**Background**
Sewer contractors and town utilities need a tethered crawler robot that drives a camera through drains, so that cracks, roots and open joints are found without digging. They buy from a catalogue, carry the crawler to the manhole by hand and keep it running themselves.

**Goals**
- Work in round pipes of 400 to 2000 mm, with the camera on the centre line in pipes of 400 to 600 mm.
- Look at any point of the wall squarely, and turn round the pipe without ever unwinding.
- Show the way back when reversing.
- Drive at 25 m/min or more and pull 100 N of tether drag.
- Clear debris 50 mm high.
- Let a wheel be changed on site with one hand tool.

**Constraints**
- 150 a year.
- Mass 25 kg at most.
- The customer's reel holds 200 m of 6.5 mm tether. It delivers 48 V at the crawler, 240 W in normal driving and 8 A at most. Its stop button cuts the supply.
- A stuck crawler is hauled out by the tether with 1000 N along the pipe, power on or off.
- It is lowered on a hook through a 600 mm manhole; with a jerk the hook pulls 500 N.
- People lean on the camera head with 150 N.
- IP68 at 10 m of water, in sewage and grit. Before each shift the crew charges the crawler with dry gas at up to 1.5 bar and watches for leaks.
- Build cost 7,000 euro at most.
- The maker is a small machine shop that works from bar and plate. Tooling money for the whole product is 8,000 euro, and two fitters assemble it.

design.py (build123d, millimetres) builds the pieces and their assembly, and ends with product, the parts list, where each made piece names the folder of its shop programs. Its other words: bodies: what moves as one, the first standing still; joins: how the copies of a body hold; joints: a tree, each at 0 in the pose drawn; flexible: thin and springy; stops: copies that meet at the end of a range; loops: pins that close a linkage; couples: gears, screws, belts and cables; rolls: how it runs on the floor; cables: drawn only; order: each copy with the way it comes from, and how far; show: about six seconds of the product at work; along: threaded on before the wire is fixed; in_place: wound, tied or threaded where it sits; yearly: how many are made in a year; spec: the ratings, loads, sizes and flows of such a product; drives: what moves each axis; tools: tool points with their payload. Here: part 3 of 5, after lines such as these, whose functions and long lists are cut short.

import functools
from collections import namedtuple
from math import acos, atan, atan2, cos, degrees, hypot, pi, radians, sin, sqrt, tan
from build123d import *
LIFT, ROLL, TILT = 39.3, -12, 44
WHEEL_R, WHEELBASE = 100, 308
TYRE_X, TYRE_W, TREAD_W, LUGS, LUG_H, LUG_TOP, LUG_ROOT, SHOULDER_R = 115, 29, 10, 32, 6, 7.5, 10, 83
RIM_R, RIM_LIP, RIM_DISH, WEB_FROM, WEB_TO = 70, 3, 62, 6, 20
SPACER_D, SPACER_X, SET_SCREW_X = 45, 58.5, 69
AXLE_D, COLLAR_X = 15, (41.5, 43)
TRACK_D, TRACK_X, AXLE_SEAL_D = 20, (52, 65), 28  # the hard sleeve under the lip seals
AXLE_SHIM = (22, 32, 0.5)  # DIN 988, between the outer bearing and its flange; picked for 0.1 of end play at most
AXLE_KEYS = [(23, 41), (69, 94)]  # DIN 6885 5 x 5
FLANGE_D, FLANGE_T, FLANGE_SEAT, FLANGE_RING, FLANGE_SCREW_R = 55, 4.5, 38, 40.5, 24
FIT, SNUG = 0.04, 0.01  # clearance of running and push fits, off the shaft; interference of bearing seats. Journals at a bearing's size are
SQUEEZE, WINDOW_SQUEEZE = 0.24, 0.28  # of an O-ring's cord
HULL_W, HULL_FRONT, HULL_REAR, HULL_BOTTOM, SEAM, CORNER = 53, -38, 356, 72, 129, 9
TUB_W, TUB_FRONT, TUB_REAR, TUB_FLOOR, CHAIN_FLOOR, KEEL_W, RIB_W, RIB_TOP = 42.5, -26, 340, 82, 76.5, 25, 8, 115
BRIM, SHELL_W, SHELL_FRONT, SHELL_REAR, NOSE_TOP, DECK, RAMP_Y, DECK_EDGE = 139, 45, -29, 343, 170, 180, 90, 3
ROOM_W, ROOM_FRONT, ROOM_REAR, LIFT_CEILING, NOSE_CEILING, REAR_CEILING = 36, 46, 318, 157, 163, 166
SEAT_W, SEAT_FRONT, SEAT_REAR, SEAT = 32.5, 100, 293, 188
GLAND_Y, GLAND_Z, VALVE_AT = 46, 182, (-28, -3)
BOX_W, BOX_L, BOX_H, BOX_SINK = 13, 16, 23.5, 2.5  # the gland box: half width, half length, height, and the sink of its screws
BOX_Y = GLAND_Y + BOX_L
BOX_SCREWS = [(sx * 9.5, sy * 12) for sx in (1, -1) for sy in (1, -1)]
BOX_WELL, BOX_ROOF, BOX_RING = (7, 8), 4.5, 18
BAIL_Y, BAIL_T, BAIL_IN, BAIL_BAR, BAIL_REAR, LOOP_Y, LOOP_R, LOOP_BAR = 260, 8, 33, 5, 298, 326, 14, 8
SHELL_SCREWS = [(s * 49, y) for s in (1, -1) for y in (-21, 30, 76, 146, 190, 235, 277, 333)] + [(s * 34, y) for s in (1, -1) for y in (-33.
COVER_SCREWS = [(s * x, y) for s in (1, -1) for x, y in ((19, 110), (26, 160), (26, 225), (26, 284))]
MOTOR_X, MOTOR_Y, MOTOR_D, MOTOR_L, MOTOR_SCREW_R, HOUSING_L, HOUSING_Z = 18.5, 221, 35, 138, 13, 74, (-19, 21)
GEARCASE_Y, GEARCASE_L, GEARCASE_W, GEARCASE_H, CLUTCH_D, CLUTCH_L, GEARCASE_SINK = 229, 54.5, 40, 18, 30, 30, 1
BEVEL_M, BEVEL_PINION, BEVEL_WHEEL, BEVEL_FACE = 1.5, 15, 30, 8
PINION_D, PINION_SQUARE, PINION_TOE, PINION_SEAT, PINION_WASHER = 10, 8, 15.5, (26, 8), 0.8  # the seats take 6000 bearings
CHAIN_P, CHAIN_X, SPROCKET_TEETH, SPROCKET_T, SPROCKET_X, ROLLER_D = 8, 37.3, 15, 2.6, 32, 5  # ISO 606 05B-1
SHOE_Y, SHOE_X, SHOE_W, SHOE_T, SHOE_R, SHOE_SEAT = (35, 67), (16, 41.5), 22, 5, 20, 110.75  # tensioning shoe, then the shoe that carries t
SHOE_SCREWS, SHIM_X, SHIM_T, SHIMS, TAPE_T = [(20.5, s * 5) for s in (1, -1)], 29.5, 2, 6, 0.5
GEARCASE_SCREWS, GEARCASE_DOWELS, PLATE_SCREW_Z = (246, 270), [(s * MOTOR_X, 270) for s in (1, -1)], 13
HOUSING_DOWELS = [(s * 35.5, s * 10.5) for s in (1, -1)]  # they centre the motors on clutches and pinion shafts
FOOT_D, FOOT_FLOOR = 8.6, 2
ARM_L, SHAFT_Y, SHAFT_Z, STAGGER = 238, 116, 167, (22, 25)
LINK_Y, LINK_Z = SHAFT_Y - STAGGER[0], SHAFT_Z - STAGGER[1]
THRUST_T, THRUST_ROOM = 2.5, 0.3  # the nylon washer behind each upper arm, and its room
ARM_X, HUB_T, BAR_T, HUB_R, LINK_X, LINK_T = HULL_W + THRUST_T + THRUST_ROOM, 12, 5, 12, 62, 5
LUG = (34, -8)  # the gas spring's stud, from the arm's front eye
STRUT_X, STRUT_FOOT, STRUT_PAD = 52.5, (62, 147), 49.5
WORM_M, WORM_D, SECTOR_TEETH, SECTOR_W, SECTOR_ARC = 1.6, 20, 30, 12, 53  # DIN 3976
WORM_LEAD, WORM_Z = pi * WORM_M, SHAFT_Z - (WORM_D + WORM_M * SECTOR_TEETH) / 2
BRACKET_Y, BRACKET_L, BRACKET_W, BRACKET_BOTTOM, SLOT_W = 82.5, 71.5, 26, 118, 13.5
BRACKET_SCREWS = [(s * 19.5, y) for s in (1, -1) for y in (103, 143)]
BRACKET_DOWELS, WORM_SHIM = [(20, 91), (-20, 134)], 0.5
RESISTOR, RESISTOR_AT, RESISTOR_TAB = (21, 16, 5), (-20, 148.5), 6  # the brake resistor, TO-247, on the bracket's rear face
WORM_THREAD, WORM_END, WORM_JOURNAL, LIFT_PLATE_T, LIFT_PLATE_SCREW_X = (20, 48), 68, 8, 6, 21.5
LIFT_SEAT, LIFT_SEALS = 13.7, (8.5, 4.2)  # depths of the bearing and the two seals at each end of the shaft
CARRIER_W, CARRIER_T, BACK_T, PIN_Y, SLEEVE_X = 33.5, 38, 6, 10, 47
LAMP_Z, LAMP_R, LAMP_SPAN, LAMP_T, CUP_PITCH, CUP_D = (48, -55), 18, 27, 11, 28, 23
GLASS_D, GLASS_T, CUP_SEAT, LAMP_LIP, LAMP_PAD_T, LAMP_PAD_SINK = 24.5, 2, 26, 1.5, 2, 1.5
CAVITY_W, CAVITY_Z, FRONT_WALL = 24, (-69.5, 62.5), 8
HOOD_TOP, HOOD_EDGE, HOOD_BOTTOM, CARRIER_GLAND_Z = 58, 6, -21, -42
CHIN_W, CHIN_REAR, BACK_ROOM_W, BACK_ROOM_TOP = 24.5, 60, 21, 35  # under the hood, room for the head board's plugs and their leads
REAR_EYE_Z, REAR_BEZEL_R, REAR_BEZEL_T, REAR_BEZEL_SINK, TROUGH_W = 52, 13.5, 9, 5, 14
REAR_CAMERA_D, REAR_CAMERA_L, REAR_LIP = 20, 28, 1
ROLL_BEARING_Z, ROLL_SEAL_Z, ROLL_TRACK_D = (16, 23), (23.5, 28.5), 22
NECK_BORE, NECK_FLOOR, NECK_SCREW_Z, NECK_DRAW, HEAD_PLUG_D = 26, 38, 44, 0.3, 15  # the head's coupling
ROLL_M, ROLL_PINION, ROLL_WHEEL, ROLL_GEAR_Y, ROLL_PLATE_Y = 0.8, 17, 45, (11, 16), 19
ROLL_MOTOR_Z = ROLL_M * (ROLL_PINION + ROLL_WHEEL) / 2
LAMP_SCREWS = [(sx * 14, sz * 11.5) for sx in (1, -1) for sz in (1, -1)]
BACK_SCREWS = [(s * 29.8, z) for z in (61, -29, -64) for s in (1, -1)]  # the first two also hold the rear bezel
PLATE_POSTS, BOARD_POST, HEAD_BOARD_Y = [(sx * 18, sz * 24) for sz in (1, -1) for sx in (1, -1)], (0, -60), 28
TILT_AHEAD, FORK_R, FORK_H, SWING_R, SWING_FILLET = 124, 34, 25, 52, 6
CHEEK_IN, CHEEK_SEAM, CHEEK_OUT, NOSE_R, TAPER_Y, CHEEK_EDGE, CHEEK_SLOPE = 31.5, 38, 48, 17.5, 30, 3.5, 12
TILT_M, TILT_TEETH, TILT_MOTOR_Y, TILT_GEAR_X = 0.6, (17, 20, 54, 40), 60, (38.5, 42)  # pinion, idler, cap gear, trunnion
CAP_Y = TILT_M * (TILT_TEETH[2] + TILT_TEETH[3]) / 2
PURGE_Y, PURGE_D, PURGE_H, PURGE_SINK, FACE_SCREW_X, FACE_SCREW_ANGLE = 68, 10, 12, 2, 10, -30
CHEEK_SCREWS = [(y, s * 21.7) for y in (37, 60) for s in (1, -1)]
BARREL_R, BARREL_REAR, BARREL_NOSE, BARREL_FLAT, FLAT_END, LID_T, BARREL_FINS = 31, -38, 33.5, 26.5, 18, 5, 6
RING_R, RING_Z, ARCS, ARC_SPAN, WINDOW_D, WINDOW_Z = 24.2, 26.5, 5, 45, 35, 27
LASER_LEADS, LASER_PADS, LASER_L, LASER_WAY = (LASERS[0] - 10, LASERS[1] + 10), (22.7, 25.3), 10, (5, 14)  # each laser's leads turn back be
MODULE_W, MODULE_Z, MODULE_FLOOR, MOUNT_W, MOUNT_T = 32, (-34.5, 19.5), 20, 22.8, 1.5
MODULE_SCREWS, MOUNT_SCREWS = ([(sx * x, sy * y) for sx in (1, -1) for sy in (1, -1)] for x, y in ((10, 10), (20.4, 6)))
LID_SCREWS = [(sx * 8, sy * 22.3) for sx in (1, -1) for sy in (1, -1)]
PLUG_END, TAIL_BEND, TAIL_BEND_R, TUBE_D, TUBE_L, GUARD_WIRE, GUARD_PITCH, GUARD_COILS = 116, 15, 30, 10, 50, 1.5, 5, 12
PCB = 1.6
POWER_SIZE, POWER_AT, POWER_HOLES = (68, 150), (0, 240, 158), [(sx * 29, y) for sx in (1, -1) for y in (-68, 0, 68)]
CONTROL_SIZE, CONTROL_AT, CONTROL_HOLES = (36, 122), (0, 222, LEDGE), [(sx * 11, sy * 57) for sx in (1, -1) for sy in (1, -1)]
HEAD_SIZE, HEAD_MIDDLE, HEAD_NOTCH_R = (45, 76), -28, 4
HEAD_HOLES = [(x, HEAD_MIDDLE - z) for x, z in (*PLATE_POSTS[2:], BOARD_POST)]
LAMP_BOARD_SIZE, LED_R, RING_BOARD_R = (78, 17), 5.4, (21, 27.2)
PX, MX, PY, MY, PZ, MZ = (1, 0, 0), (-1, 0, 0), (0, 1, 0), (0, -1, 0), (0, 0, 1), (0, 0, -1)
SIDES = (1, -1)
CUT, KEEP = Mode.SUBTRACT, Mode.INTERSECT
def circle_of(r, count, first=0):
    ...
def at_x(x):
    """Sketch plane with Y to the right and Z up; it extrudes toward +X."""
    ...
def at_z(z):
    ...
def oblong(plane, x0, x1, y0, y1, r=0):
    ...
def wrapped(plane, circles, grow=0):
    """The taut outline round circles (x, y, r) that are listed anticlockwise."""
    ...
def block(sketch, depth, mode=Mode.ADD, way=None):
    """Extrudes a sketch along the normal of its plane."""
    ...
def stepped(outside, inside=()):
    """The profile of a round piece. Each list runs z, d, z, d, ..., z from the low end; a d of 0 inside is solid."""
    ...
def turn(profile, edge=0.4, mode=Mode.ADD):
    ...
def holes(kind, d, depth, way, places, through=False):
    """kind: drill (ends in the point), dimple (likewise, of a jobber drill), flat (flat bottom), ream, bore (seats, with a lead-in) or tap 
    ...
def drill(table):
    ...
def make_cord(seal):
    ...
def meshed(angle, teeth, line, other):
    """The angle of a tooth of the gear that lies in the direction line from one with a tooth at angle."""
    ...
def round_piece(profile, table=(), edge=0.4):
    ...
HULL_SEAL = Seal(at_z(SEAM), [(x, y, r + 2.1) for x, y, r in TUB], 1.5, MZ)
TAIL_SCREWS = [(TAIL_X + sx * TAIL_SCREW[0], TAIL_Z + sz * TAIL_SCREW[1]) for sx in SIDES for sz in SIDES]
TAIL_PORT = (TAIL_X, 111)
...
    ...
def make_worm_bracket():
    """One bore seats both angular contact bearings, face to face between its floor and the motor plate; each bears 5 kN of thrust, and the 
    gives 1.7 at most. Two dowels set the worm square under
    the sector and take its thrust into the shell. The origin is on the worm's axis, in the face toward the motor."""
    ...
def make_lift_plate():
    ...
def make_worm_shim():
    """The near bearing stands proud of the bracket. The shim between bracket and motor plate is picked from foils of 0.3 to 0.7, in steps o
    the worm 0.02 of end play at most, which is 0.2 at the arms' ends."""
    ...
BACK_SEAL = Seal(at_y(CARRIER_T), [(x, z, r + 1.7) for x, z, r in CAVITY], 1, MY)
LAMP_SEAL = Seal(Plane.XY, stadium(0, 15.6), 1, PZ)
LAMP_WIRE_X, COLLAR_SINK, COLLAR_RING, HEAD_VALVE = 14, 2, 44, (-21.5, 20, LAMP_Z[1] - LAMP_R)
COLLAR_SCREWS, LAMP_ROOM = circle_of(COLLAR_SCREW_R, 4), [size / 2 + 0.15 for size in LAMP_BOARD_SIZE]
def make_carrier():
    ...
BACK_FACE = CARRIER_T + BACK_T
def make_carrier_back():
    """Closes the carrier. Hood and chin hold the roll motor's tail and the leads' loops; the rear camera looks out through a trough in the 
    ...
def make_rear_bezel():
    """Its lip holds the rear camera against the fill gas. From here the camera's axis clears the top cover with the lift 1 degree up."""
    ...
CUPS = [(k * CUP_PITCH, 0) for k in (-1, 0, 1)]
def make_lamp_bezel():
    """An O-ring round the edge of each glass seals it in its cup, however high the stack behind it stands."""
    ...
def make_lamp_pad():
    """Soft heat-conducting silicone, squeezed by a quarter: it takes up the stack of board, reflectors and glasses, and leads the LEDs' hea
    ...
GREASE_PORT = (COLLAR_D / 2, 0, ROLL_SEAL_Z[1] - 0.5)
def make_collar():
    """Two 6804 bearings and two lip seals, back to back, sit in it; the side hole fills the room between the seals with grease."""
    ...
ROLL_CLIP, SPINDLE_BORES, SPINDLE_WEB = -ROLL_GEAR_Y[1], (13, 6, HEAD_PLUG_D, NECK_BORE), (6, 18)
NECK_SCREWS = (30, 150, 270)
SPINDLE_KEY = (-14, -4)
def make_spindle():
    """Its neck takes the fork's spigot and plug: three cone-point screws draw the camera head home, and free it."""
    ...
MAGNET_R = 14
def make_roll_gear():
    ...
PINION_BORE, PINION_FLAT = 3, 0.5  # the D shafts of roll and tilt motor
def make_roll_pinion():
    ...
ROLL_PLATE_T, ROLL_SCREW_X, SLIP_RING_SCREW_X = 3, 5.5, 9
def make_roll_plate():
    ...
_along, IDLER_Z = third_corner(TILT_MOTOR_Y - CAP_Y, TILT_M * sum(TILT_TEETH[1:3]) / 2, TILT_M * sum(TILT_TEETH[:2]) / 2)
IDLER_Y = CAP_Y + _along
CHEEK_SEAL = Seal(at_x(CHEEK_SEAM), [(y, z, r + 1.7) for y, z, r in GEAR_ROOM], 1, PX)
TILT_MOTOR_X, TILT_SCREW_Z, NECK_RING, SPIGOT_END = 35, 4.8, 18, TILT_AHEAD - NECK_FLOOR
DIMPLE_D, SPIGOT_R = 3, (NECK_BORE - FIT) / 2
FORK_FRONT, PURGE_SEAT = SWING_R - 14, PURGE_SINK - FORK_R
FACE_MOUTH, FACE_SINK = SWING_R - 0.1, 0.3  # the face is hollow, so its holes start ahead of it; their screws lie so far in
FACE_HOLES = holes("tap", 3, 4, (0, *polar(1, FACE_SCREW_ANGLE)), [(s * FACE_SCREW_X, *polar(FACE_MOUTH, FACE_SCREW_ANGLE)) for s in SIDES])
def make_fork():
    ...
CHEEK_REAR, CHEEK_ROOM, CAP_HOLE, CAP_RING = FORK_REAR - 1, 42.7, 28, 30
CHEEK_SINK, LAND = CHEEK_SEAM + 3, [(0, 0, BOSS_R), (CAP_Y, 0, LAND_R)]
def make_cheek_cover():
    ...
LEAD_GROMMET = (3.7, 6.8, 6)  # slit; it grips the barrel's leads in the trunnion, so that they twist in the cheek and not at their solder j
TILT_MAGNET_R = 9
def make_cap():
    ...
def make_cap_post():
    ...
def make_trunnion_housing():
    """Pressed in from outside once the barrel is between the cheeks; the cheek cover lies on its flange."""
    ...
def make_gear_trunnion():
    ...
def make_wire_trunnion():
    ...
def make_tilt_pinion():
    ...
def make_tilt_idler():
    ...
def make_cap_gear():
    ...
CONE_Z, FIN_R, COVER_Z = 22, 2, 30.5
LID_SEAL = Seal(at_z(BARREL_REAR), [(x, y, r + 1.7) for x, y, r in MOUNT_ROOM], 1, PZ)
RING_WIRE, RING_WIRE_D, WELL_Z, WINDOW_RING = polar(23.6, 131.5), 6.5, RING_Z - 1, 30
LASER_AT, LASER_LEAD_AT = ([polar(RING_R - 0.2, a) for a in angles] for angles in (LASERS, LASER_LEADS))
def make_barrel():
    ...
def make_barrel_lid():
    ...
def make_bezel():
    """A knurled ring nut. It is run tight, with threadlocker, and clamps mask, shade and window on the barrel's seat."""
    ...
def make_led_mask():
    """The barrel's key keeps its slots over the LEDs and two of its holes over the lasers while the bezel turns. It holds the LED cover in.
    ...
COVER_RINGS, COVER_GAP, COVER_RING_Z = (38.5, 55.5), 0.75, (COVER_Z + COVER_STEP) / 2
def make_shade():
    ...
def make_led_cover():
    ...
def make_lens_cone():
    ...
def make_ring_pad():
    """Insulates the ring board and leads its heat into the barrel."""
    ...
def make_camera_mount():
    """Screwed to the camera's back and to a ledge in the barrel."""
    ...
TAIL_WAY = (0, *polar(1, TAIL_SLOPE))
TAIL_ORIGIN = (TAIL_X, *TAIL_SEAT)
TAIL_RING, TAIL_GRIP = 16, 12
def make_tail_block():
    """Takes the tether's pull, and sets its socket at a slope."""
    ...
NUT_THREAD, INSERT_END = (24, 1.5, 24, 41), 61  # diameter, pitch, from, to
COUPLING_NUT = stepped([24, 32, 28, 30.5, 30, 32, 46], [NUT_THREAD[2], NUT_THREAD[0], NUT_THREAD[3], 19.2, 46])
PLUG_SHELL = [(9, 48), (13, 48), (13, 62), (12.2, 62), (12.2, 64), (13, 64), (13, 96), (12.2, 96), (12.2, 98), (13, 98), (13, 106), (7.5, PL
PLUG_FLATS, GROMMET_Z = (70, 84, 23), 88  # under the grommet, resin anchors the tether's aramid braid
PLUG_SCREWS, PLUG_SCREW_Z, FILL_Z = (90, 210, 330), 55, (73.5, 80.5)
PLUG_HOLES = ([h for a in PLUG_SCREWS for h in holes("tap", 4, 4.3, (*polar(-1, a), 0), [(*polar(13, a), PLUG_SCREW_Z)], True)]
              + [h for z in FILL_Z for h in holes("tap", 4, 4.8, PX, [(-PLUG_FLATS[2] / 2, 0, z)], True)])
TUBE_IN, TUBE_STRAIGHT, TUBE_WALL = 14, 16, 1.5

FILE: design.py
END_SLEEVE = stepped([0, TUBE_D, 70], [0, TUBE_D - 2 * TUBE_WALL, 70])


def make_coupling_nut():
    return round_piece(COUPLING_NUT, edge=0.6)


def make_plug_shell():
    """Slides over the soldered insert without turning; three set screws reach into its groove. Resin is then poured through one hole in the flat, and the other vents."""
    z0, z1, across = PLUG_FLATS
    with BuildPart() as shell:
        turn(PLUG_SHELL)
        for s in SIDES:
            block(oblong(at_z(z0), s * across / 2, s * 15, -15, 15), z1 - z0, CUT, PZ)
        drill(PLUG_HOLES)
    return shell.part


def make_tail_tube():
    with BuildPart() as tube:
        with BuildLine(Plane.XZ) as path:
            start = Line((0, 0), (0, TUBE_STRAIGHT))
            bend = JernArc(start @ 1, start % 1, TAIL_BEND_R, -TAIL_BEND)
            Line(bend @ 1, bend @ 1 + bend % 1 * TUBE_L)
        with BuildSketch():
            Circle(TUBE_D / 2)
            Circle(TUBE_D / 2 - TUBE_WALL, mode=CUT)
        sweep(path=path.line)
    return tube.part


GUARD_R = (TUBE_D + GUARD_WIRE) / 2


def make_spring_guard():
    """Hard-drawn wire; only its end coils are tacked to tube and sleeve."""
    coil = Edge.make_helix(GUARD_PITCH, GUARD_PITCH * GUARD_COILS, GUARD_R)
    with BuildPart() as guard:
        with BuildSketch(Plane(coil @ 0, z_dir=coil % 0)):
            Circle(GUARD_WIRE / 2)
        sweep(path=coil, is_frenet=True)
    return guard.part


def make_end_sleeve():
    return round_piece(END_SLEEVE, edge=0)


# ======== Boards, drawn bare ========

def bare_board(size, table=(), r=3):
    with BuildPart() as board:
        block(oblong(Plane.XY, -size[0] / 2, size[0] / 2, -size[1] / 2, size[1] / 2, r), PCB, way=PZ)
        drill(holes("drill", 3.2, PCB, PZ, [(x, y, 0) for x, y in table], True))
    return board.part


BOARD_R = 5


def make_power_board():
    return bare_board(POWER_SIZE, POWER_HOLES, BOARD_R)


def make_control_board():
    return bare_board(CONTROL_SIZE, CONTROL_HOLES, BOARD_R)


def make_head_board():
    """The slip ring's leads pass its notch, on the roll axis, to a socket that stands free in the hood."""
    with BuildPart() as board:
        add(bare_board(HEAD_SIZE, HEAD_HOLES, BOARD_R))
        block(wrapped(Plane.XY, [(0, HEAD_MIDDLE, HEAD_NOTCH_R), (0, -HEAD_SIZE[1], HEAD_NOTCH_R)]), PCB, CUT, PZ)
    return board.part


def make_lamp_board():
    return bare_board(LAMP_BOARD_SIZE, r=BOARD_R)


BEAM_D = 2


def make_ring_board():
    return round_piece(stepped([0, 2 * RING_BOARD_R[1], PCB], [0, 2 * RING_BOARD_R[0], PCB]), holes("drill", BEAM_D, PCB, PZ, [(x, y, 0) for x, y in LASER_AT], True), 0)


# ======== Bought parts, drawn to their outside sizes ========

HEADS = {2: (3.8, 1.5), 2.5: (4.5, 2), 3: (5.5, 2.5), 4: (7, 3), 5: (8.5, 4), 6: (10, 5)}  # ISO 4762: head, key
PAN_HEADS = {1.6: (3.2, 1.3), 2: (4, 1.6), 3: (5.6, 2.4)}  # ISO 7045
BEARINGS = {"6002": (15, 20.4, 32, 9), "6901": (12, 15.8, 24, 6), "6801": (12, 14.9, 21, 5), "6804": (20, 23.8, 32, 7), "7000": (10, 14.6, 26, 8), "6000": (10, 14.9, 26, 8)}


def hex_socket(z, across, depth):
    with BuildSketch(at_z(z)) as key:
        RegularPolygon(across / 2, 6, major_radius=False)
    extrude(key.sketch, -depth, mode=CUT)


def hexagon(z0, z1, across):
    with BuildSketch(at_z(z0)) as flats:
        RegularPolygon(across / 2, 6, major_radius=False)
    extrude(flats.sketch, z1 - z0)


@functools.cache
def make_screw(d, length):
    with BuildPart() as screw:
        turn(stepped([-length, d, 0, HEADS[d][0], d]), 0.25)
        hex_socket(d, HEADS[d][1], d * 0.55)
    return screw.part


def make_pan_screw(d, length):
    head, high = PAN_HEADS[d]
    with BuildPart() as screw:
        turn([(0, -length), (d / 2, -length), (d / 2, 0), (head / 2, 0), (head / 2, high * 0.45), (head * 0.29, high), (0, high)], 0)
        with Locations(Pos(0, 0, high), Pos(0, 0, high) * Rot(0, 0, 90)):
            Box(head * 0.5, d * 0.22, high, mode=CUT)
    return screw.part


def make_set_screw(d, length):
    with BuildPart() as screw:
        turn(stepped([-length, d, 0]), d * 0.12)
        hex_socket(0, d / 2, d * 0.4)
    return screw.part


def make_cone_screw(d, length):
    """ISO 4027; the origin is at the apex of its cone."""
    with BuildPart() as screw:
        turn([(0, 0.2), (0.2, 0.2), (d / 2, d / 2), (d / 2, length - 0.2), (d / 2 - 0.4, length + 0.2), (0, length + 0.2)], 0)
        hex_socket(length + 0.2, d / 2, d * 0.4)
    return screw.part


def make_shoulder_screw(shoulder, thread):
    with BuildPart() as screw:
        turn(stepped([-thread, 4, 0, 5 - FIT, shoulder, 7.8, shoulder + 4]), 0.3)
        hex_socket(shoulder + 4, 2.5, 2.5)
    return screw.part


EYE_SCREW_L = 8


def make_eye_screw():
    """Its tip bears on the lift shaft's square."""
    with BuildPart() as screw:
        turn(stepped([-EYE_SCREW_L, 4, 0, 7, 2]), 0.3)
        with Locations(at_x(0) * Pos(0, 5.6)):
            Torus(3.4, 1.3)
    return screw.part


def make_lock_nut():
    with BuildPart() as nut:
        hexagon(0, 3.2, 7)
        turn(stepped([3.2, 6.6, 5]))
        drill(holes("flat", 4, 5, PZ, [(0, 0, 0)]))
    return nut.part


def make_post(length, stud=4.5):
    with BuildPart() as post:
        hexagon(0, length, 5)
        turn(stepped([-stud, 3, 0]), 0)
        drill(holes("flat", 3, min(length - 0.5, 7), MZ, [(0, 0, length)]))
    return post.part


def make_ring(bore, outside, width, edge=0.3):
    """A bearing's ring, lip seal, bush or washer."""
    return round_piece(stepped([0, outside, width], [0, bore, width]), edge=edge)


def make_inner_ring(name):
    bore, middle, _, width = BEARINGS[name]
    return make_ring(bore, middle, width)


def make_outer_ring(name):
    _, middle, outside, width = BEARINGS[name]
    return make_ring(middle + 0.2, outside, width)


def make_o_ring(bore, cord):
    with BuildPart() as ring:
        Torus((bore + cord) / 2, cord / 2)
    return ring.part


def make_circlip(groove_d, thick):
    """DIN 471."""
    r = groove_d / 2
    wide = 0.9 + r / 6
    with BuildPart() as clip:
        with BuildSketch():
            with Locations((-0.25, 0)):
                Circle(r + wide)
            with Locations((r + 1.3, 1.8), (r + 1.3, -1.8)):
                Circle(1.5)
                Circle(0.6, mode=CUT)
            Circle(r, mode=CUT)
            with Locations((r + 1, 0)):
                Rectangle(5, 0.8, mode=CUT)
        extrude(amount=thick)
    return clip.part


def make_key(width, length):
    """DIN 6885 A; it lies along Z, on the floor of its seat at X = 0."""
    with BuildPart() as key:
        block(wrapped(at_x(0), [(0, width / 2, width / 2), (0, length - width / 2, width / 2)]), width, way=PX)
    return key.part


def make_disc(d, length, edge=0.3):
    """A dowel, magnet, pane or other plain round."""
    return round_piece(stepped([0, d, length]), edge=edge)


def make_grooved_pin(d, length, z0, z1):
    """Its ridges, between z0 and z1, are drawn as a collar"""
    return round_piece(stepped([0, d, z0, d + FIT, z1, d, length]), edge=0.3)


def make_gearmotor(d, gearhead, length, pilot, shaft, screws, thread):
    """The face is at Z = 0, the shaft points to +Z."""
    body = [-length, d - 3, 8 - length, d - 0.6, -gearhead, d, 0, pilot - FIT, 1.5]
    return round_piece(stepped(body, [-length, 0, -6, shaft + 0.1, 1.5]), holes("flat", thread, 2.5 * thread, MZ, [(x, y, 0) for x, y in screws]))


def make_motor_shaft(d, length, flat, flat_length=14):
    with BuildPart() as shaft:
        turn(stepped([-5.9, d, length]), 0.2)
        block(oblong(at_z(length), d / 2 - flat, d, -d, d), flat_length, CUT, MZ)
    return shaft.part


def make_clutch_field():
    return round_piece(stepped([0.5, CLUTCH_D - FIT, 15], [0.5, 14.2, 15]))


def make_clutch_rotor():
    """Rotor and toothed armature, engaged; each half has a D bore."""
    with BuildPart() as rotor:
        turn(stepped([1, 14, 15.3, 27, 27.8]))
        with BuildSketch():
            Circle(4)
            with Locations((5.02, 0)):
                Rectangle(4, 8, mode=CUT)
        extrude(amount=CLUTCH_L, mode=CUT)
    return rotor.part


STRUT_TUBE, STRUT_ROD = 105, 122


def make_strut_tube():
    """From its eye toward +Z; the eye's pin lies along X."""
    with BuildPart() as tube:
        turn(stepped([4, 8, 9, 13, STRUT_TUBE], [4, 0, 14, 6.05, STRUT_TUBE]), 0.8)
        Cylinder(5.5, 13, rotation=(0, 90, 0))
        Cylinder(2.5, 13, rotation=(0, 90, 0), mode=CUT)
    return tube.part


def make_strut_rod():
    with BuildPart() as rod:
        turn(stepped([4, 5.5, 9, 9, 14, 6, STRUT_ROD]))
        Cylinder(5, 5.6, rotation=(0, 90, 0))
        Cylinder(2.5, 6, rotation=(0, 90, 0), mode=CUT)
    return rod.part


def make_gland():
    with BuildPart() as gland:
        turn(stepped([-8, 12, 5.5, 16.7, 17, 12, 22]), 0.8)
        hexagon(0, 3.5, 15)
        drill(holes("flat", 6.2, 30, MZ, [(0, 0, 22)]))
    return gland.part


def make_valve():
    with BuildPart() as valve:
        turn(stepped([-6, 8, 8, 9.5, 18]))
        hexagon(0, 4, 11)
    return valve.part


def make_head_valve():
    with BuildPart() as valve:
        turn(stepped([-5, 5, 4, 7, 13]))
        hexagon(0, 3, 8)
    return valve.part


def make_reflector():
    """Three cups, each over one LED; its foot is set back."""
    with BuildPart() as optic:
        turn(stepped([0, 22.6, 1, CUP_SEAT - 0.2, 5.9]), 0.2)
        with Locations(*[(x, y, 2.95) for x, y in circle_of(LED_R + 0.8, 3)]):
            Cone(3.7, 5.2, 5.9, mode=CUT)
    return optic.part


def make_slip_ring():
    with BuildPart() as ring:
        turn(stepped([-ROLL_PLATE_Y - ROLL_PLATE_T - 1.5, 23, -ROLL_PLATE_Y - ROLL_PLATE_T, 12.4, 4], [-ROLL_PLATE_Y - ROLL_PLATE_T - 1.5, 0, -4, 6.1, 4]), 0.2)
        drill(holes("flat", 2.3, 1.5, MZ, [(s * SLIP_RING_SCREW_X, 0, -ROLL_PLATE_Y - ROLL_PLATE_T) for s in SIDES]))
    return ring.part


def make_lift_sensor():
    """Its foot, which carries the three pins, lies on the wall behind the shaft."""
    with BuildPart() as sensor:
        turn(stepped([0, 21, 6], [0, 15.2, 6]))
        block(oblong(at_z(1), -5, 5, 9, 20, 1), 6, way=PZ)
    return sensor.part


def make_zoom_camera():
    with BuildPart() as camera:
        block(oblong(at_z(MODULE_Z[0]), -MODULE_W / 2, MODULE_W / 2, -MODULE_W / 2, MODULE_W / 2, 6.5), MODULE_Z[1] - MODULE_Z[0], way=PZ)
        turn([(0, MODULE_Z[1]), (10, MODULE_Z[1]), (10, CONE_Z), (8, CONE_Z), (7.5, CONE_Z - 1), (0, CONE_Z - 0.2)], 0)
        drill(holes("flat", 2, 5, PZ, [(x, y, MODULE_Z[0]) for x, y in MODULE_SCREWS]))
    return camera.part


def make_laser():
    """Its lens stands in the pad, behind the ring board's beam hole; two leads leave its tail."""
    return round_piece(stepped([-LASER_L, 6, 0, 3.4, RING_Z - WELL_Z]), edge=0.2)


def make_purge_cap():
    """Opened while the head is flushed with dry gas."""
    return round_piece(stepped([-6, 5, 0, PURGE_D, PURGE_H]), edge=1)


def make_brake_resistor():
    """The origin is under its screw; the leads leave toward +X."""
    length, width, thick = RESISTOR
    with BuildPart() as resistor:
        block(oblong(Plane.XY, -RESISTOR_TAB, length - RESISTOR_TAB, -width / 2, width / 2, 0.5), thick, way=PZ)
        drill(holes("flat", 3.6, thick, PZ, [(0, 0, 0)]))
    return resistor.part


def make_rear_camera():
    return round_piece(stepped([-REAR_CAMERA_L, REAR_CAMERA_D - FIT, 0], [-REAR_CAMERA_L, 0, -1, 15, 0]))


def make_socket():
    return round_piece(stepped([-10, 20, 0, 27, 4, 25, 24, 24, 38], [-10, 0, 22, 16, 38]))


def make_plug():
    return round_piece(stepped([23, 16 - FIT, 38, 22, 41, 19, 48, 18 - FIT, PLUG_SCREW_Z - 2.05, 16, PLUG_SCREW_Z + 2.05, 18 - FIT, INSERT_END]))


def make_head_socket():
    """Its mouth is at Z = 0; the fill gas passes its middle."""
    return round_piece(stepped([-12, HEAD_PLUG_D - FIT, 0], [-12, 2, -5.5, 10, 0]))


def make_head_plug():
    return round_piece(stepped([-5, 10 - FIT, 0.1, HEAD_PLUG_D - FIT, 10], [-5, 2, 10]))


def make_slab(x, y, thick):
    """A wear tape or a flat plug."""
    with BuildPart() as slab:
        block(oblong(Plane.XY, -x / 2, x / 2, 0, y), thick, way=PZ)
    return slab.part


def make_desiccant():
    with BuildPart() as pack:
        block(oblong(Plane.XY, -12, 12, -20, 20, 4), 6, way=MZ)
    return pack.part


# ======== Where everything stands ========

AHEAD, ASTERN, FLIP = Rot(90, 0, 0), Rot(-90, 0, 0), Rot(180, 0, 0)  # Z turned to -Y, +Y and -Z
WHEELS = [(1, 0), (1, WHEELBASE), (-1, 0), (-1, WHEELBASE)]  # left front, left rear, right front, right rear
WHEEL_TURN = dict(zip(WHEELS, (120, 168, 168, 96)))


def out(s):
    """Z turned to the side s."""
    return Rot(0, 90 * s, 0)


def up(z):
    return Pos(0, 0, z)


def spin(angle):
    return Rot(0, 0, angle)


def axle_at(s, y):
    return Pos(0, y, WHEEL_R) * out(s)


def wheel_at(s, y):
    return axle_at(s, y) * spin(WHEEL_TURN[s, y])


def pinion_turn(s):
    return 90 - 90 * s + 180 / BEVEL_PINION - (WHEEL_TURN[s, WHEELBASE] - 270) * BEVEL_WHEEL / BEVEL_PINION


def pinion_at(s):
    return Pos(s * MOTOR_X, WHEELBASE, WHEEL_R) * AHEAD * spin(pinion_turn(s))


def motor_at(s, y=MOTOR_Y):
    return Pos(s * MOTOR_X, y, WHEEL_R) * ASTERN


def toward(origin, way):
    return Plane(origin, x_dir=PX, z_dir=way).location


def seated(frame, cord, squeeze=SQUEEZE):
    """An O-ring in the groove under a face whose Z points out of the metal."""
    return frame * up((squeeze - 0.5) * cord)


ARM_WAY = (0, -cos(radians(LIFT)), sin(radians(LIFT)))
ARMS = Plane((0, SHAFT_Y, SHAFT_Z), x_dir=ARM_WAY, z_dir=MX).location
LINKS = Pos(0, -STAGGER[0], -STAGGER[1]) * ARMS

BRACKET = Pos(0, BRACKET_Y, WORM_Z)
WORM_AT = BRACKET * ASTERN * up(-WORM_SHIM) * spin(SECTOR_TEETH * (LIFT - SECTOR_SET) - 90)
WORM_FLAT = WORM_AT * spin(WORM_SCREW_TURN)
LIFT_PLATE = BRACKET * Pos(0, -WORM_SHIM, 0)
LIFT_MOTOR = LIFT_PLATE * ASTERN * up(-LIFT_PLATE_T)
CARRIER = Pos((LINKS * Pos(ARM_L, 0, 0)).position) * Pos(0, -PIN_Y, 0)
FRONT, BACK = CARRIER * AHEAD, CARRIER * ASTERN
LOWER_PIN, UPPER_PIN_AT = CARRIER * Pos(0, PIN_Y, 0), CARRIER * Pos(0, PIN_Y + STAGGER[0], STAGGER[1])
SPINDLE_AT = FRONT * spin(-ROLL)
ROLL_MOTOR = FRONT * Pos(0, ROLL_MOTOR_Z, -ROLL_PLATE_Y - ROLL_PLATE_T)
ROLL_PINION_AT = ROLL_MOTOR * spin(meshed(-ROLL, ROLL_WHEEL, 90, ROLL_PINION))
HEAD_BOARD = BACK * Pos(0, -HEAD_MIDDLE, HEAD_BOARD_Y)
FORK = CARRIER * Pos(0, -TILT_AHEAD, 0) * Rot(0, ROLL, 0)
TRUNNIONS = FORK * Rot(-TILT, 0, 0)
BARREL_AT = TRUNNIONS * AHEAD
CAP_GEAR_TURN = meshed(-TILT, TILT_TEETH[3], 90, TILT_TEETH[2])
IDLER_TURN = meshed(CAP_GEAR_TURN, TILT_TEETH[2], degrees(atan2(IDLER_Y - CAP_Y, -IDLER_Z)), TILT_TEETH[1])
TILT_PINION_TURN = meshed(IDLER_TURN, TILT_TEETH[1], degrees(atan2(TILT_MOTOR_Y - IDLER_Y, IDLER_Z)), TILT_TEETH[0])
IDLER_AT, TILT_MOTOR = FORK * Pos(0, IDLER_Y, IDLER_Z) * out(1), FORK * Pos(TILT_MOTOR_X, TILT_MOTOR_Y, 0) * out(1)
CAPS = [FORK * Pos(0, CAP_Y, 0) * out(s) for s in SIDES]
LAMPS = [FRONT * Pos(0, z, 0) for z in LAMP_Z]
TAIL = toward(TAIL_ORIGIN, TAIL_WAY)
PLUG_AT, TUBE_AT = TAIL * spin(45), TAIL * up(PLUG_END - TUBE_IN)
TUBE_END = TUBE_AT * Pos(TAIL_BEND_R, 0, TUBE_STRAIGHT) * Rot(0, TAIL_BEND, 0) * Pos(-TAIL_BEND_R, 0, TUBE_L)
GUARD_LAP = 8
STRUT_HEAD = (ARMS * Pos(ARM_L - LUG[0], LUG[1], 0)).position
STRUT_WAY = (STRUT_HEAD - Vector(0, *STRUT_FOOT)).normalized()
BAR_IN = ARM_X + (HUB_T - BAR_T) / 2
POWER_BOARD, POWER_POST = Pos(POWER_AT) * FLIP, REAR_CEILING - POWER_AT[2]
SHOES = [[Pos(0, y, SHOE_SEAT) * spin(90 - 90 * s) for s in SIDES] for y in SHOE_Y]
SHOE_TOP = SHIMS * SHIM_T + SHOE_T
FLOOR_TAPE, LEDGE_TAPE = (10, WHEELBASE - 20), (7, HOUSING_L + GEARCASE_L)
CHEEK_PLUG_Y, CHEEK_PLUG_Z, CHEEK_PLUG = 36, -4, (11, 10, 4)
NECK_SCREW_TIP = SPIGOT_R - DIMPLE_D / 2 + NECK_DRAW
GLAND_WASHER = 1
GLAND_BOX = Pos(0, BOX_Y, NOSE_TOP)
BODY_GLAND, CARRIER_GLAND = Pos(0, GLAND_Y - GLAND_WASHER, GLAND_Z) * AHEAD, BACK * Pos(0, -CARRIER_GLAND_Z, CHIN_REAR + GLAND_WASHER)
REAR_BEZEL = BACK * Pos(0, -REAR_EYE_Z, BACK_FACE)
REAR_CAMERA = REAR_BEZEL * up(REAR_BEZEL_T - REAR_LIP)
BRAKE_RESISTOR = Pos(RESISTOR_AT[0], BRACKET_Y + BRACKET_L, RESISTOR_AT[1]) * ASTERN


def each(piece, places):
    return [place * piece for place in places]


if __name__ == "__main__":
    wheels, axles = [wheel_at(*w) for w in WHEELS], [axle_at(*w) for w in WHEELS]
    inner_seats, outer_seats = [a * up(RIB_W - 6) for a in axles], [a * up(COLLAR_X[1]) for a in axles]
    pinion_seats = [motor_at(s, GEARCASE_Y + y) for s in SIDES for y in (CLUTCH_L, GEARCASE_L - PINION_SEAT[1])]
    worm_seats = [WORM_AT * up(z) for z in (0, WORM_END - WORM_JOURNAL)]
    shaft_ends = [Pos(0, SHAFT_Y, SHAFT_Z) * out(s) for s in SIDES]
    rear_pins = [Pos(0, LINK_Y, LINK_Z) * out(s) for s in SIDES]
    front_pins, upper_pins = [LOWER_PIN * out(s) for s in SIDES], [UPPER_PIN_AT * out(s) for s in SIDES]
    arms = [ARMS * up(-s * (ARM_X + HUB_T / 2)) for s in SIDES]
    roll_seats, tilt_seats = [FRONT * up(z) for z in (-COLLAR_SINK, ROLL_BEARING_Z[0])], [FORK * out(s) * up(CHEEK_SEAM - 5) for s in SIDES]
    cheeks = [FORK, FORK * Rot(0, 180, 0)]
    cups = [lamp * Pos(x, y, 0) for lamp in LAMPS for x, y in CUPS]
    assembly = Compound(children=[
        Location() * make_hull(),  # Hull-1
        Location() * make_cord(HULL_SEAL),  # Hull seal-1
        Location() * make_shell(),  # Shell-1
        *each(make_screw(3, 12), [Pos(x, y, BRIM - 3.2) for x, y in SHELL_SCREWS]),  # Shell screw
        Location() * make_cord(HATCH_SEAL),  # Cover seal-1
        Location() * make_cover(),  # Top cover-1
        *each(make_screw(3, 8), [Pos(x, y, COVER_SINK) for x, y in COVER_SCREWS]),  # Cover screw
        Pos(0, BAIL_Y, BAIL_Z) * make_bail(),  # Bail-1
        *each(make_shoulder_screw(6, 7), [Pos(s * SEAT_W, BAIL_Y, BAIL_Z) * out(s) for s in SIDES] + [Pos(s * STRUT_PAD, *STRUT_FOOT) * out(s) for s in SIDES]),  # Pivot screw
        Pos(*VALVE_AT, NOSE_TOP) * make_valve(),  # Fill valve-1
        Pos(*VALVE_AT, NOSE_TOP) * make_valve_cover(),  # Valve cover-1
        *each(make_screw(2.5, 20), [Pos(x, y, NOSE_TOP + VALVE_COVER[2] - 9) for x, y in VALVE_SCREWS]),  # Valve cover screw
        GLAND_BOX * make_gland_box(),  # Gland box-1
        seated(GLAND_BOX * FLIP, 1.5) * make_o_ring(BOX_RING, 1.5),  # Box ring-1
        *each(make_screw(2.5, 25), [GLAND_BOX * Pos(x, y, BOX_H - BOX_SINK) for x, y in BOX_SCREWS]),  # Box screw
        *each(make_gland(), [BODY_GLAND, CARRIER_GLAND]),  # Gland
        *each(make_ring(12.1, 16, GLAND_WASHER, 0), [g * up(-GLAND_WASHER) for g in (BODY_GLAND, CARRIER_GLAND)]),  # Gland washer
        Pos(0, CONTROL_AT[1], COVER_ROOM) * make_desiccant(),  # Desiccant-1

        *each(make_axle(), wheels),  # Axle
        *each(make_key(5, 18), [w * Pos(AXLE_D / 2 - 3, 0, AXLE_KEYS[0][0]) for w in wheels]),  # Sprocket key
        *each(make_key(5, 25), [w * Pos(AXLE_D / 2 - 3, 0, AXLE_KEYS[1][0]) for w in wheels]),  # Hub key
        *each(make_inner_ring("6901"), inner_seats),  # Rib bearing inner
        *each(make_outer_ring("6901"), inner_seats),  # Rib bearing outer
        *each(make_inner_ring("6002"), outer_seats),  # Axle bearing inner
        *each(make_outer_ring("6002"), outer_seats),  # Axle bearing outer
        *each(make_seal_sleeve(), wheels),  # Seal sleeve
        *each(make_axle_flange(), axles),  # Axle flange
        *each(make_ring(*AXLE_SHIM, 0), [a * up(TRACK_X[0]) for a in axles]),  # Axle shim
        *each(make_o_ring(FLANGE_RING, 1), [seated(a * up(HULL_W), 1) for a in axles]),  # Flange ring
        *each(make_ring(TRACK_D, AXLE_SEAL_D, 5), [a * up(z) for a in axles for z in (53.5, 58.5)]),  # Axle seal
        *each(make_screw(2.5, 8), [a * Pos(x, y, FLANGE_FACE - 2.7) for a in axles for x, y in circle_of(FLANGE_SCREW_R, 6, 30)]),  # Flange screw
        *each(make_long_sleeve(), [w * up(RIB_W) for w in wheels[::2]]),  # Long sleeve
        *each(make_short_sleeve(), [w * up(RIB_W) for w in wheels[1::2]]),  # Short sleeve
        *each(make_bevel_wheel(), [w * up(MOTOR_X) for w in wheels[1::2]]),  # Bevel wheel
        *each(make_sprocket(), wheels),  # Sprocket
        *each(make_chain(), [a * up(CHAIN_X) for a in axles[::2]]),  # Chain
        *each(make_slab(*FLOOR_TAPE, TAPE_T), [Pos(s * CHAIN_X, 10, CHAIN_FLOOR) for s in SIDES]),  # Floor tape
        *each(make_slab(*LEDGE_TAPE, TAPE_T), [Pos(s * (GEARCASE_W - LEDGE_TAPE[0] / 2), GEARCASE_Y - HOUSING_L, WHEEL_R + NOTCH[1]) for s in SIDES]),  # Ledge tape
        *each(make_chain_shoe(), [at * up(SHOE_TOP) * FLIP for at in SHOES[0]] + SHOES[1]),  # Chain shoe
        *each(make_shoe_shim(), [at * up(z) for at in SHOES[0] for z in (*range(0, SHIMS * SHIM_T, SHIM_T), SHOE_TOP)]),  # Shoe shim
        *each(make_screw(4, 30), [at * Pos(x, y, SHOE_TOP + SHIM_T) for at in SHOES[0] for x, y in SHOE_SCREWS]),  # Long shoe screw
        *each(make_screw(4, 16), [at * Pos(x, y, SHOE_T) for at in SHOES[1] for x, y in SHOE_SCREWS]),  # Short shoe screw
        *each(make_spacer(), wheels),  # Wheel spacer
        *each(make_set_screw(5, 12), [w * ASTERN * Pos(0, -SET_SCREW_X, (AXLE_D - FIT) / 2 + 12) for w in wheels]),  # Spacer set screw
        *each(make_hub_washer(), [w * up(SPACER_END + 6) for w in wheels]),  # Hub washer
        *each(make_screw(6, 12), [w * up(SPACER_END + 8.5) for w in wheels]),  # Hub screw
        *each(make_rim(), [w * up(TYRE_X) for w in wheels]),  # Rim
        *each(make_screw(5, 16), [w * Pos(x, y, TYRE_X + WEB_TO - 5.2) for w in wheels for x, y in STUDS]),  # Wheel screw
        *each(make_tyre(), [a * up(TYRE_X) * spin(turned) for a, turned in zip(axles, (3, 11, 3, 8))]),  # Tyre

        Pos(0, GEARCASE_Y, WHEEL_R) * make_gearcase(),  # Gearcase-1
        *each(make_disc(3, 8), [Pos(x, y, TUB_FLOOR - 4) for x, y in GEARCASE_DOWELS] + [IDLER_AT * up(CHEEK_SEAM - 4)]
              + [Pos(x, GEARCASE_Y + 4, WHEEL_R + z) * AHEAD for x, z in HOUSING_DOWELS]),  # Dowel
        *each(make_screw(4, 40), [Pos(0, y, WHEEL_R + GEARCASE_H - GEARCASE_SINK) for y in GEARCASE_SCREWS]),  # Gearcase screw
        Pos(0, GEARCASE_Y, WHEEL_R) * make_motor_housing(),  # Motor housing-1
        *each(make_screw(4, 40), [Pos(0, GEARCASE_Y - HOUSING_GRIP, WHEEL_R + s * PLATE_SCREW_Z) * AHEAD for s in SIDES]),  # Housing screw
        *each(make_gearmotor(MOTOR_D, 55, MOTOR_L, 16, 8, MOTOR_SCREWS, 3), [motor_at(s) for s in SIDES]),  # Drive motor
        *each(make_motor_shaft(8 - FIT, 22, 1), [motor_at(s) * spin(-pinion_turn(s)) for s in SIDES]),  # Drive motor shaft
        *each(make_screw(3, 10), [motor_at(s, GEARCASE_Y - 3.4) * Pos(x, y, 0) for s in SIDES for x, y in MOTOR_SCREWS]),  # Drive motor screw
        *each(make_clutch_field(), [motor_at(s, GEARCASE_Y) for s in SIDES]),  # Clutch field
        *each(make_clutch_rotor(), [motor_at(s, GEARCASE_Y) * spin(-pinion_turn(s)) for s in SIDES]),  # Clutch rotor
        *each(make_set_screw(3, 6), [Pos(s * MOTOR_X, GEARCASE_Y + CLUTCH_SCREW_Y, WHEEL_R) * out(s) * up((CLUTCH_D - FIT) / 2 + 6) for s in SIDES]),  # Clutch set screw
        *each(make_inner_ring("6000"), pinion_seats),  # Pinion bearing inner
        *each(make_outer_ring("6000"), pinion_seats),  # Pinion bearing outer
        *each(make_pinion_shaft(), [pinion_at(s) for s in SIDES]),  # Pinion shaft
        *each(make_bevel_pinion(), [pinion_at(s) for s in SIDES]),  # Bevel pinion
        *each(make_ring(3.2, 9, PINION_WASHER, 0), [pinion_at(s) * up(PINION_TIP - PINION_WASHER) for s in SIDES]),  # Pinion washer
        *each(make_pan_screw(3, 6), [pinion_at(s) * up(PINION_TIP - PINION_WASHER) * FLIP for s in SIDES]),  # Pinion screw
        Location() * make_chain_guard(),  # Chain guard-1
        *each(make_pan_screw(3, 8), [Pos(x, y, z + FOOT_FLOOR) for x, y, z in TRAY_FEET]),  # Guard screw

        ARMS * make_lift_shaft(),  # Lift shaft-1
        ARMS * spin(-90 - SECTOR_SET) * make_sector(),  # Worm sector-1
        ARMS * Pos(0, -SECTOR_R, SECTOR_PIN) * ASTERN * make_grooved_pin(4, 2 * SECTOR_R, 1, 4.8),  # Sector pin-1
        shaft_ends[1] * up(SLOT_W - 7) * make_lift_sensor(),  # Lift sensor-1
        ARMS * up(SLOT_W - 7.2) * make_ring(12, 15, 6),  # Lift sensor hub-1
        *each(make_inner_ring("6801"), [e * up(HULL_W - LIFT_SEAT) for e in shaft_ends]),  # Lift bearing inner
        *each(make_outer_ring("6801"), [e * up(HULL_W - LIFT_SEAT) for e in shaft_ends]),  # Lift bearing outer
        *each(make_ring(12, 21, 4), [e * up(HULL_W - deep) for e in shaft_ends for deep in LIFT_SEALS]),  # Lift seal
        *each(make_ring(13, 24, THRUST_T, 0), [e * up(HULL_W) for e in shaft_ends]),  # Thrust washer
        BRACKET * make_worm_bracket(),  # Worm bracket-1
        *each(make_screw(4, 40), [Pos(x, y, BRACKET_BOTTOM + 5) * FLIP for x, y in BRACKET_SCREWS]),  # Bracket screw
        *each(make_disc(4, 10, 0.4), [Pos(x, y, LIFT_CEILING - 5) for x, y in BRACKET_DOWELS]),  # Bracket dowel
        BRAKE_RESISTOR * make_brake_resistor(),  # Brake resistor-1
        BRAKE_RESISTOR * up(RESISTOR[2]) * make_pan_screw(3, 10),  # Resistor screw-1
        LIFT_PLATE * ASTERN * make_worm_shim(),  # Worm shim-1
        WORM_AT * make_worm(),  # Worm-1
        *each(make_set_screw(3, 4), [WORM_FLAT * Pos(6.5, 0, z) * out(1) for z in WORM_SCREWS]),  # Worm set screw
        *each(make_inner_ring("7000"), worm_seats),  # Worm bearing inner
        *each(make_outer_ring("7000"), worm_seats),  # Worm bearing outer
        LIFT_PLATE * make_lift_plate(),  # Lift motor plate-1
        *each(make_screw(4, 12), [LIFT_PLATE * Pos(s * LIFT_PLATE_SCREW_X, -LIFT_PLATE_T, 0) * AHEAD for s in SIDES]),  # Lift plate screw
        LIFT_MOTOR * make_gearmotor(32, 36, 88, 16, 6, MOTOR_SCREWS, 3),  # Lift motor-1
        WORM_FLAT * up(-LIFT_PLATE_T) * make_motor_shaft(6 - FIT / 2, 24, 0.5),  # Lift motor shaft-1
        *each(make_screw(3, 8), [LIFT_MOTOR * Pos(x, y, LIFT_PLATE_T - 3.2) for x, y in MOTOR_SCREWS]),  # Lift motor screw
        *each(make_upper_arm(), arms),  # Upper arm
        *each(make_eye_screw(), [a * ASTERN * up(SHAFT_FLAT + EYE_SCREW_L) for a in arms]),  # Eye screw
        *each(make_ring(10, 12, HUB_T, 0.2), [p * up(ARM_X) for p in upper_pins]),  # Upper bush
        *each(make_lower_arm(), [LINKS * up(z) for z in (-LINK_X - LINK_T, LINK_X)]),  # Lower arm
        *each(make_ring(8, 10, LINK_T, 0.2), [p * up(LINK_X) for p in rear_pins + front_pins]),  # Lower bush
        *each(make_rear_pin(), rear_pins),  # Rear pin
        *each(make_front_pin(), front_pins),  # Front pin
        *each(make_pin_sleeve(), front_pins),  # Pin sleeve
        *each(make_upper_pin(), upper_pins),  # Upper pin
        *each(make_circlip(7.6, 0.8), [p * up(LINK_CLIP + 0.05) for p in rear_pins + front_pins]),  # Lower circlip
        *each(make_circlip(9.6, 1), [p * up(ARM_CLIP + 0.05) for p in upper_pins]),  # Upper circlip
        *each(make_strut_tube(), [toward(STRUT_HEAD + (s * STRUT_X, 0, 0), -STRUT_WAY) for s in SIDES]),  # Gas spring
        *each(make_strut_rod(), [toward((s * STRUT_X, *STRUT_FOOT), STRUT_WAY) for s in SIDES]),  # Gas spring rod
        *each(make_shoulder_screw(14, 11), [Pos(STRUT_HEAD + (s * BAR_IN, 0, 0)) * out(-s) for s in SIDES]),  # Spring stud
        *each(make_lock_nut(), [Pos(STRUT_HEAD + (s * (BAR_IN + BAR_T), 0, 0)) * out(s) for s in SIDES]),  # Stud nut

        CARRIER * make_carrier(),  # Carrier-1
        CARRIER * Pos(HEAD_VALVE) * FLIP * make_head_valve(),  # Head valve-1
        CARRIER * make_cord(BACK_SEAL),  # Carrier seal-1
        CARRIER * make_carrier_back(),  # Carrier back-1
        *each(make_screw(2.5, 12), [CARRIER * Pos(x, BACK_FACE, z) * ASTERN for x, z in BACK_SCREWS[2:]]),  # Back screw
        REAR_BEZEL * make_rear_bezel(),  # Rear bezel-1
        *each(make_screw(2.5, 16), [CARRIER * Pos(x, BACK_FACE + REAR_BEZEL_T - REAR_BEZEL_SINK, z) * ASTERN for x, z in BACK_SCREWS[:2]]),  # Rear bezel screw
        REAR_CAMERA * make_rear_camera(),  # Rear camera-1
        *each(make_lamp_bezel(), LAMPS),  # Lamp bezel
        *each(make_cord(LAMP_SEAL), LAMPS),  # Lamp seal
        *each(make_lamp_pad(), [lamp * up(-LAMP_PAD_SINK) for lamp in LAMPS]),  # Lamp pad
        *each(make_lamp_board(), LAMPS),  # Lamp board
        *each(make_reflector(), [c * up(PCB) for c in cups]),  # Reflector
        *each(make_disc(GLASS_D, GLASS_T, 0.2), [c * up(LAMP_T - LAMP_LIP - GLASS_T) for c in cups]),  # Lamp glass
        *each(make_o_ring(GLASS_D - 0.25, 1), [c * up(LAMP_T - LAMP_LIP - GLASS_T / 2) for c in cups]),  # Glass ring
        *each(make_screw(2.5, 14), [lamp * Pos(x, y, -FRONT_WALL) * FLIP for lamp in LAMPS for x, y in LAMP_SCREWS]),  # Lamp screw
        FRONT * make_collar(),  # Collar-1
        seated(FRONT * up(-COLLAR_SINK), 1.5) * make_o_ring(COLLAR_RING, 1.5),  # Collar ring-1
        *each(make_screw(2.5, 12), [FRONT * Pos(x, y, -FRONT_WALL) * FLIP for x, y in COLLAR_SCREWS]),  # Collar screw
        *each(make_inner_ring("6804"), roll_seats),  # Roll bearing inner
        *each(make_outer_ring("6804"), roll_seats),  # Roll bearing outer
        *each(make_ring(ROLL_TRACK_D, 32, 4), [FRONT * up(z) for z in ROLL_SEAL_Z]),  # Roll seal
        FRONT * Pos(GREASE_PORT) * out(1) * up(-0.1) * make_set_screw(3, 4),  # Grease screw-1
        SPINDLE_AT * make_spindle(),  # Spindle-1
        SPINDLE_AT * Pos(8.2, 0, SPINDLE_KEY[0]) * make_key(3, 10),  # Spindle key-1
        SPINDLE_AT * make_roll_gear(),  # Roll gear-1
        SPINDLE_AT * up(ROLL_CLIP - 1.25) * make_circlip(19, 1.2),  # Spindle circlip-1
        *each(make_disc(3, 2, 0.2), [SPINDLE_AT * Pos(0, -MAGNET_R, ROLL_CLIP), TRUNNIONS * out(-1) * Pos(TILT_MAGNET_R, 0, TILT_GEAR_X[0])]),  # Magnet
        *each(make_disc(4 - FIT, 1.8, 0), [FRONT * Pos(0, -MAGNET_R, -ROLL_PLATE_Y - 1.8), FORK * out(-1) * Pos(TILT_MAGNET_R, 0, CHEEK_ROOM - 1.8)]),  # Hall sensor
        *each(make_post(ROLL_PLATE_Y - FRONT_WALL), [CARRIER * Pos(x, FRONT_WALL, z) * ASTERN for x, z in PLATE_POSTS]),  # Plate post
        FRONT * up(-ROLL_PLATE_Y - ROLL_PLATE_T) * make_roll_plate(),  # Roll plate-1
        *each(make_screw(3, 8), [CARRIER * Pos(x, ROLL_PLATE_Y + ROLL_PLATE_T, z) * ASTERN for x, z in PLATE_POSTS[:2]]),  # Roll plate screw
        ROLL_MOTOR * make_gearmotor(16, 23, 44, 6, PINION_BORE, [(s * ROLL_SCREW_X, 0) for s in SIDES], 2),  # Roll motor-1
        ROLL_PINION_AT * make_motor_shaft(PINION_BORE - FIT, 11, PINION_FLAT, 8),  # Roll motor shaft-1
        ROLL_PINION_AT * up(6) * make_roll_pinion(),  # Roll pinion-1
        *each(make_pan_screw(2, 6), [ROLL_MOTOR * Pos(s * ROLL_SCREW_X, 0, ROLL_PLATE_T) for s in SIDES]),  # Roll motor screw
        FRONT * make_slip_ring(),  # Slip ring-1
        SPINDLE_AT * up(-3.9) * make_disc(6 - FIT, 20),  # Slip ring rotor-1
        SPINDLE_AT * up(NECK_FLOOR) * make_head_socket(),  # Head socket-1
        *each(make_pan_screw(2, 4), [BACK * Pos(s * SLIP_RING_SCREW_X, 0, ROLL_PLATE_Y + ROLL_PLATE_T + 1.5) for s in SIDES]),  # Slip ring screw
        *each(make_post(HEAD_BOARD_Y - ROLL_PLATE_Y - ROLL_PLATE_T, 8), [CARRIER * Pos(x, ROLL_PLATE_Y + ROLL_PLATE_T, z) * ASTERN for x, z in PLATE_POSTS[2:]]),  # Short post
        CARRIER * Pos(BOARD_POST[0], FRONT_WALL, BOARD_POST[1]) * ASTERN * make_post(HEAD_BOARD_Y - FRONT_WALL),  # Long post-1
        HEAD_BOARD * make_head_board(),  # Head board-1
        *each(make_pan_screw(3, 6), [HEAD_BOARD * Pos(x, y, PCB) for x, y in HEAD_HOLES]),  # Head board screw

        FORK * make_fork(),  # Fork-1
        FORK * Pos(0, PURGE_Y, PURGE_SEAT) * FLIP * make_purge_cap(),  # Purge cap-1
        *each(make_set_screw(3, 3), [FORK * toward(h.at, -Vector(h.way)) * up(-FACE_SINK) for h in FACE_HOLES]),  # Face screw
        SPINDLE_AT * up(NECK_FLOOR) * make_head_plug(),  # Head plug-1
        seated(FORK * ASTERN * up(SPIGOT_END), 1.5) * make_o_ring(NECK_RING, 1.5),  # Neck ring-1
        *each(make_cone_screw(4, 8), [SPINDLE_AT * spin(a) * Pos(NECK_SCREW_TIP, 0, NECK_SCREW_Z) * out(1) for a in NECK_SCREWS]),  # Neck screw
        *each(make_trunnion_housing(), [FORK * out(s) for s in SIDES]),  # Trunnion housing
        *each(make_ring(12, 18, 3), [FORK * out(s) * up(BARREL_FLAT + z) for s in SIDES for z in (3.3, 0.3)]),  # Tilt seal
        *each(make_inner_ring("6801"), tilt_seats),  # Tilt bearing inner
        *each(make_outer_ring("6801"), tilt_seats),  # Tilt bearing outer

        TRUNNIONS * out(1) * make_gear_trunnion(),  # Gear trunnion-1
        TRUNNIONS * out(-1) * make_wire_trunnion(),  # Wire trunnion-1
        TRUNNIONS * out(-1) * up(BARREL_FLAT) * make_ring(*LEAD_GROMMET, 0.4),  # Lead grommet-1
        TILT_MOTOR * make_gearmotor(13, 18, 36, 5, PINION_BORE, [(s * TILT_SCREW_Z, 0) for s in SIDES], 1.6),  # Tilt motor-1
        TILT_MOTOR * spin(TILT_PINION_TURN) * make_motor_shaft(PINION_BORE - FIT, TILT_GEAR_X[1] - TILT_MOTOR_X, PINION_FLAT, 4.5),  # Tilt motor shaft-1
        *each(make_pan_screw(1.6, 4), [TILT_MOTOR * Pos(s * TILT_SCREW_Z, 0, CHEEK_SEAM - 1.5 - TILT_MOTOR_X) for s in SIDES]),  # Tilt motor screw
        TILT_MOTOR * up(TILT_GEAR_X[0] - TILT_MOTOR_X) * spin(TILT_PINION_TURN) * make_tilt_pinion(),  # Tilt pinion-1
        IDLER_AT * up(TILT_GEAR_X[0] - 0.3) * spin(IDLER_TURN) * make_tilt_idler(),  # Tilt idler-1
        CAPS[0] * up(TILT_GEAR_X[0] - 0.3) * spin(CAP_GEAR_TURN) * make_cap_gear(),  # Cap gear-1
        *each(make_cap_post(), CAPS),  # Cap post
        FORK * Pos(-CHEEK_SEAM, CHEEK_PLUG_Y, CHEEK_PLUG_Z) * out(-1) * make_slab(*CHEEK_PLUG),  # Cheek plug-1
        *each(make_cord(CHEEK_SEAL), cheeks),  # Cheek seal
        *each(make_cheek_cover(), cheeks),  # Cheek cover
        *each(make_screw(2.5, 8), [c * Pos(CHEEK_SINK, y, z) * out(1) for c in cheeks for y, z in CHEEK_SCREWS]),  # Cheek screw
        *each(make_o_ring(CAP_RING, 1), [seated(c * up(CHEEK_OUT), 1) for c in CAPS]),  # Cap ring
        *each(make_cap(), [c * spin(62) for c in CAPS]),  # Cheek cap
        *each(make_pan_screw(3, 10), [c * up(CHEEK_OUT) for c in CAPS]),  # Cap screw

        BARREL_AT * make_barrel(),  # Barrel-1
        BARREL_AT * make_zoom_camera(),  # Zoom camera-1
        BARREL_AT * up(MODULE_Z[0] - MOUNT_T) * make_camera_mount(),  # Camera mount-1
        *each(make_pan_screw(2, 6), [BARREL_AT * Pos(x, y, MODULE_Z[0] - MOUNT_T) * FLIP for x, y in MODULE_SCREWS + MOUNT_SCREWS]),  # Camera screw
        BARREL_AT * make_cord(LID_SEAL),  # Lid seal-1
        BARREL_AT * up(BARREL_REAR) * make_barrel_lid(),  # Barrel lid-1
        *each(make_screw(2.5, 8), [BARREL_AT * Pos(x, y, BARREL_REAR - LID_T + 2.6) * FLIP for x, y in LID_SCREWS]),  # Lid screw
        *each(make_laser(), [BARREL_AT * Pos(x, y, WELL_Z) for x, y in LASER_AT]),  # Laser
        BARREL_AT * up(WELL_Z) * make_ring_pad(),  # Ring pad-1
        BARREL_AT * up(RING_Z) * make_ring_board(),  # Ring board-1
        BARREL_AT * make_led_cover(),  # LED cover-1
        BARREL_AT * up(COVER_RING_Z) * make_o_ring(COVER_RINGS[0], 1),  # Inner cover ring-1
        BARREL_AT * up(COVER_RING_Z) * make_o_ring(COVER_RINGS[1], 1),  # Outer cover ring-1
        BARREL_AT * make_lens_cone(),  # Lens cone-1
        seated(BARREL_AT * up(WINDOW_Z), 1.5, WINDOW_SQUEEZE) * make_o_ring(WINDOW_RING, 1.5),  # Window ring-1
        BARREL_AT * up(WINDOW_Z) * make_disc(WINDOW_D, 3),  # Window-1
        BARREL_AT * make_shade(),  # Shade-1
        BARREL_AT * make_led_mask(),  # LED mask-1
        BARREL_AT * make_bezel(),  # Bezel-1

        Location() * make_tail_block(),  # Tail block-1
        seated(Pos(TAIL_PORT[0], HULL_REAR, TAIL_PORT[1]) * AHEAD, 1.5) * make_o_ring(TAIL_RING, 1.5),  # Tail ring-1
        *each(make_screw(4, 20), [Pos(x, HULL_REAR + TAIL_GRIP, z) * ASTERN for x, z in TAIL_SCREWS]),  # Tail screw
        TAIL * make_socket(),  # Tether socket-1
        TAIL * make_plug(),  # Tether plug-1
        TAIL * make_coupling_nut(),  # Coupling nut-1
        PLUG_AT * make_plug_shell(),  # Plug shell-1
        *each(make_set_screw(4, 5), [PLUG_AT * spin(a) * Pos(13, 0, PLUG_SCREW_Z) * out(1) for a in PLUG_SCREWS]),  # Plug screw
        *each(make_set_screw(4, 4), [PLUG_AT * Pos(-PLUG_FLATS[2] / 2, 0, z) * out(-1) for z in FILL_Z]),  # Fill screw
        TAIL * up(GROMMET_Z) * make_ring(6.5, 15.5, 12, 0.8),  # Tether grommet-1
        TAIL * up(INSERT_END) * make_ring(6.5, 14 - FIT, GROMMET_Z - INSERT_END, 0),  # Tether potting-1
        TUBE_AT * make_tail_tube(),  # Tail tube-1
        TUBE_END * up(-GUARD_LAP) * make_spring_guard(),  # Spring guard-1
        TUBE_END * up(GUARD_PITCH * GUARD_COILS - 2 * GUARD_LAP) * make_end_sleeve(),  # End sleeve-1
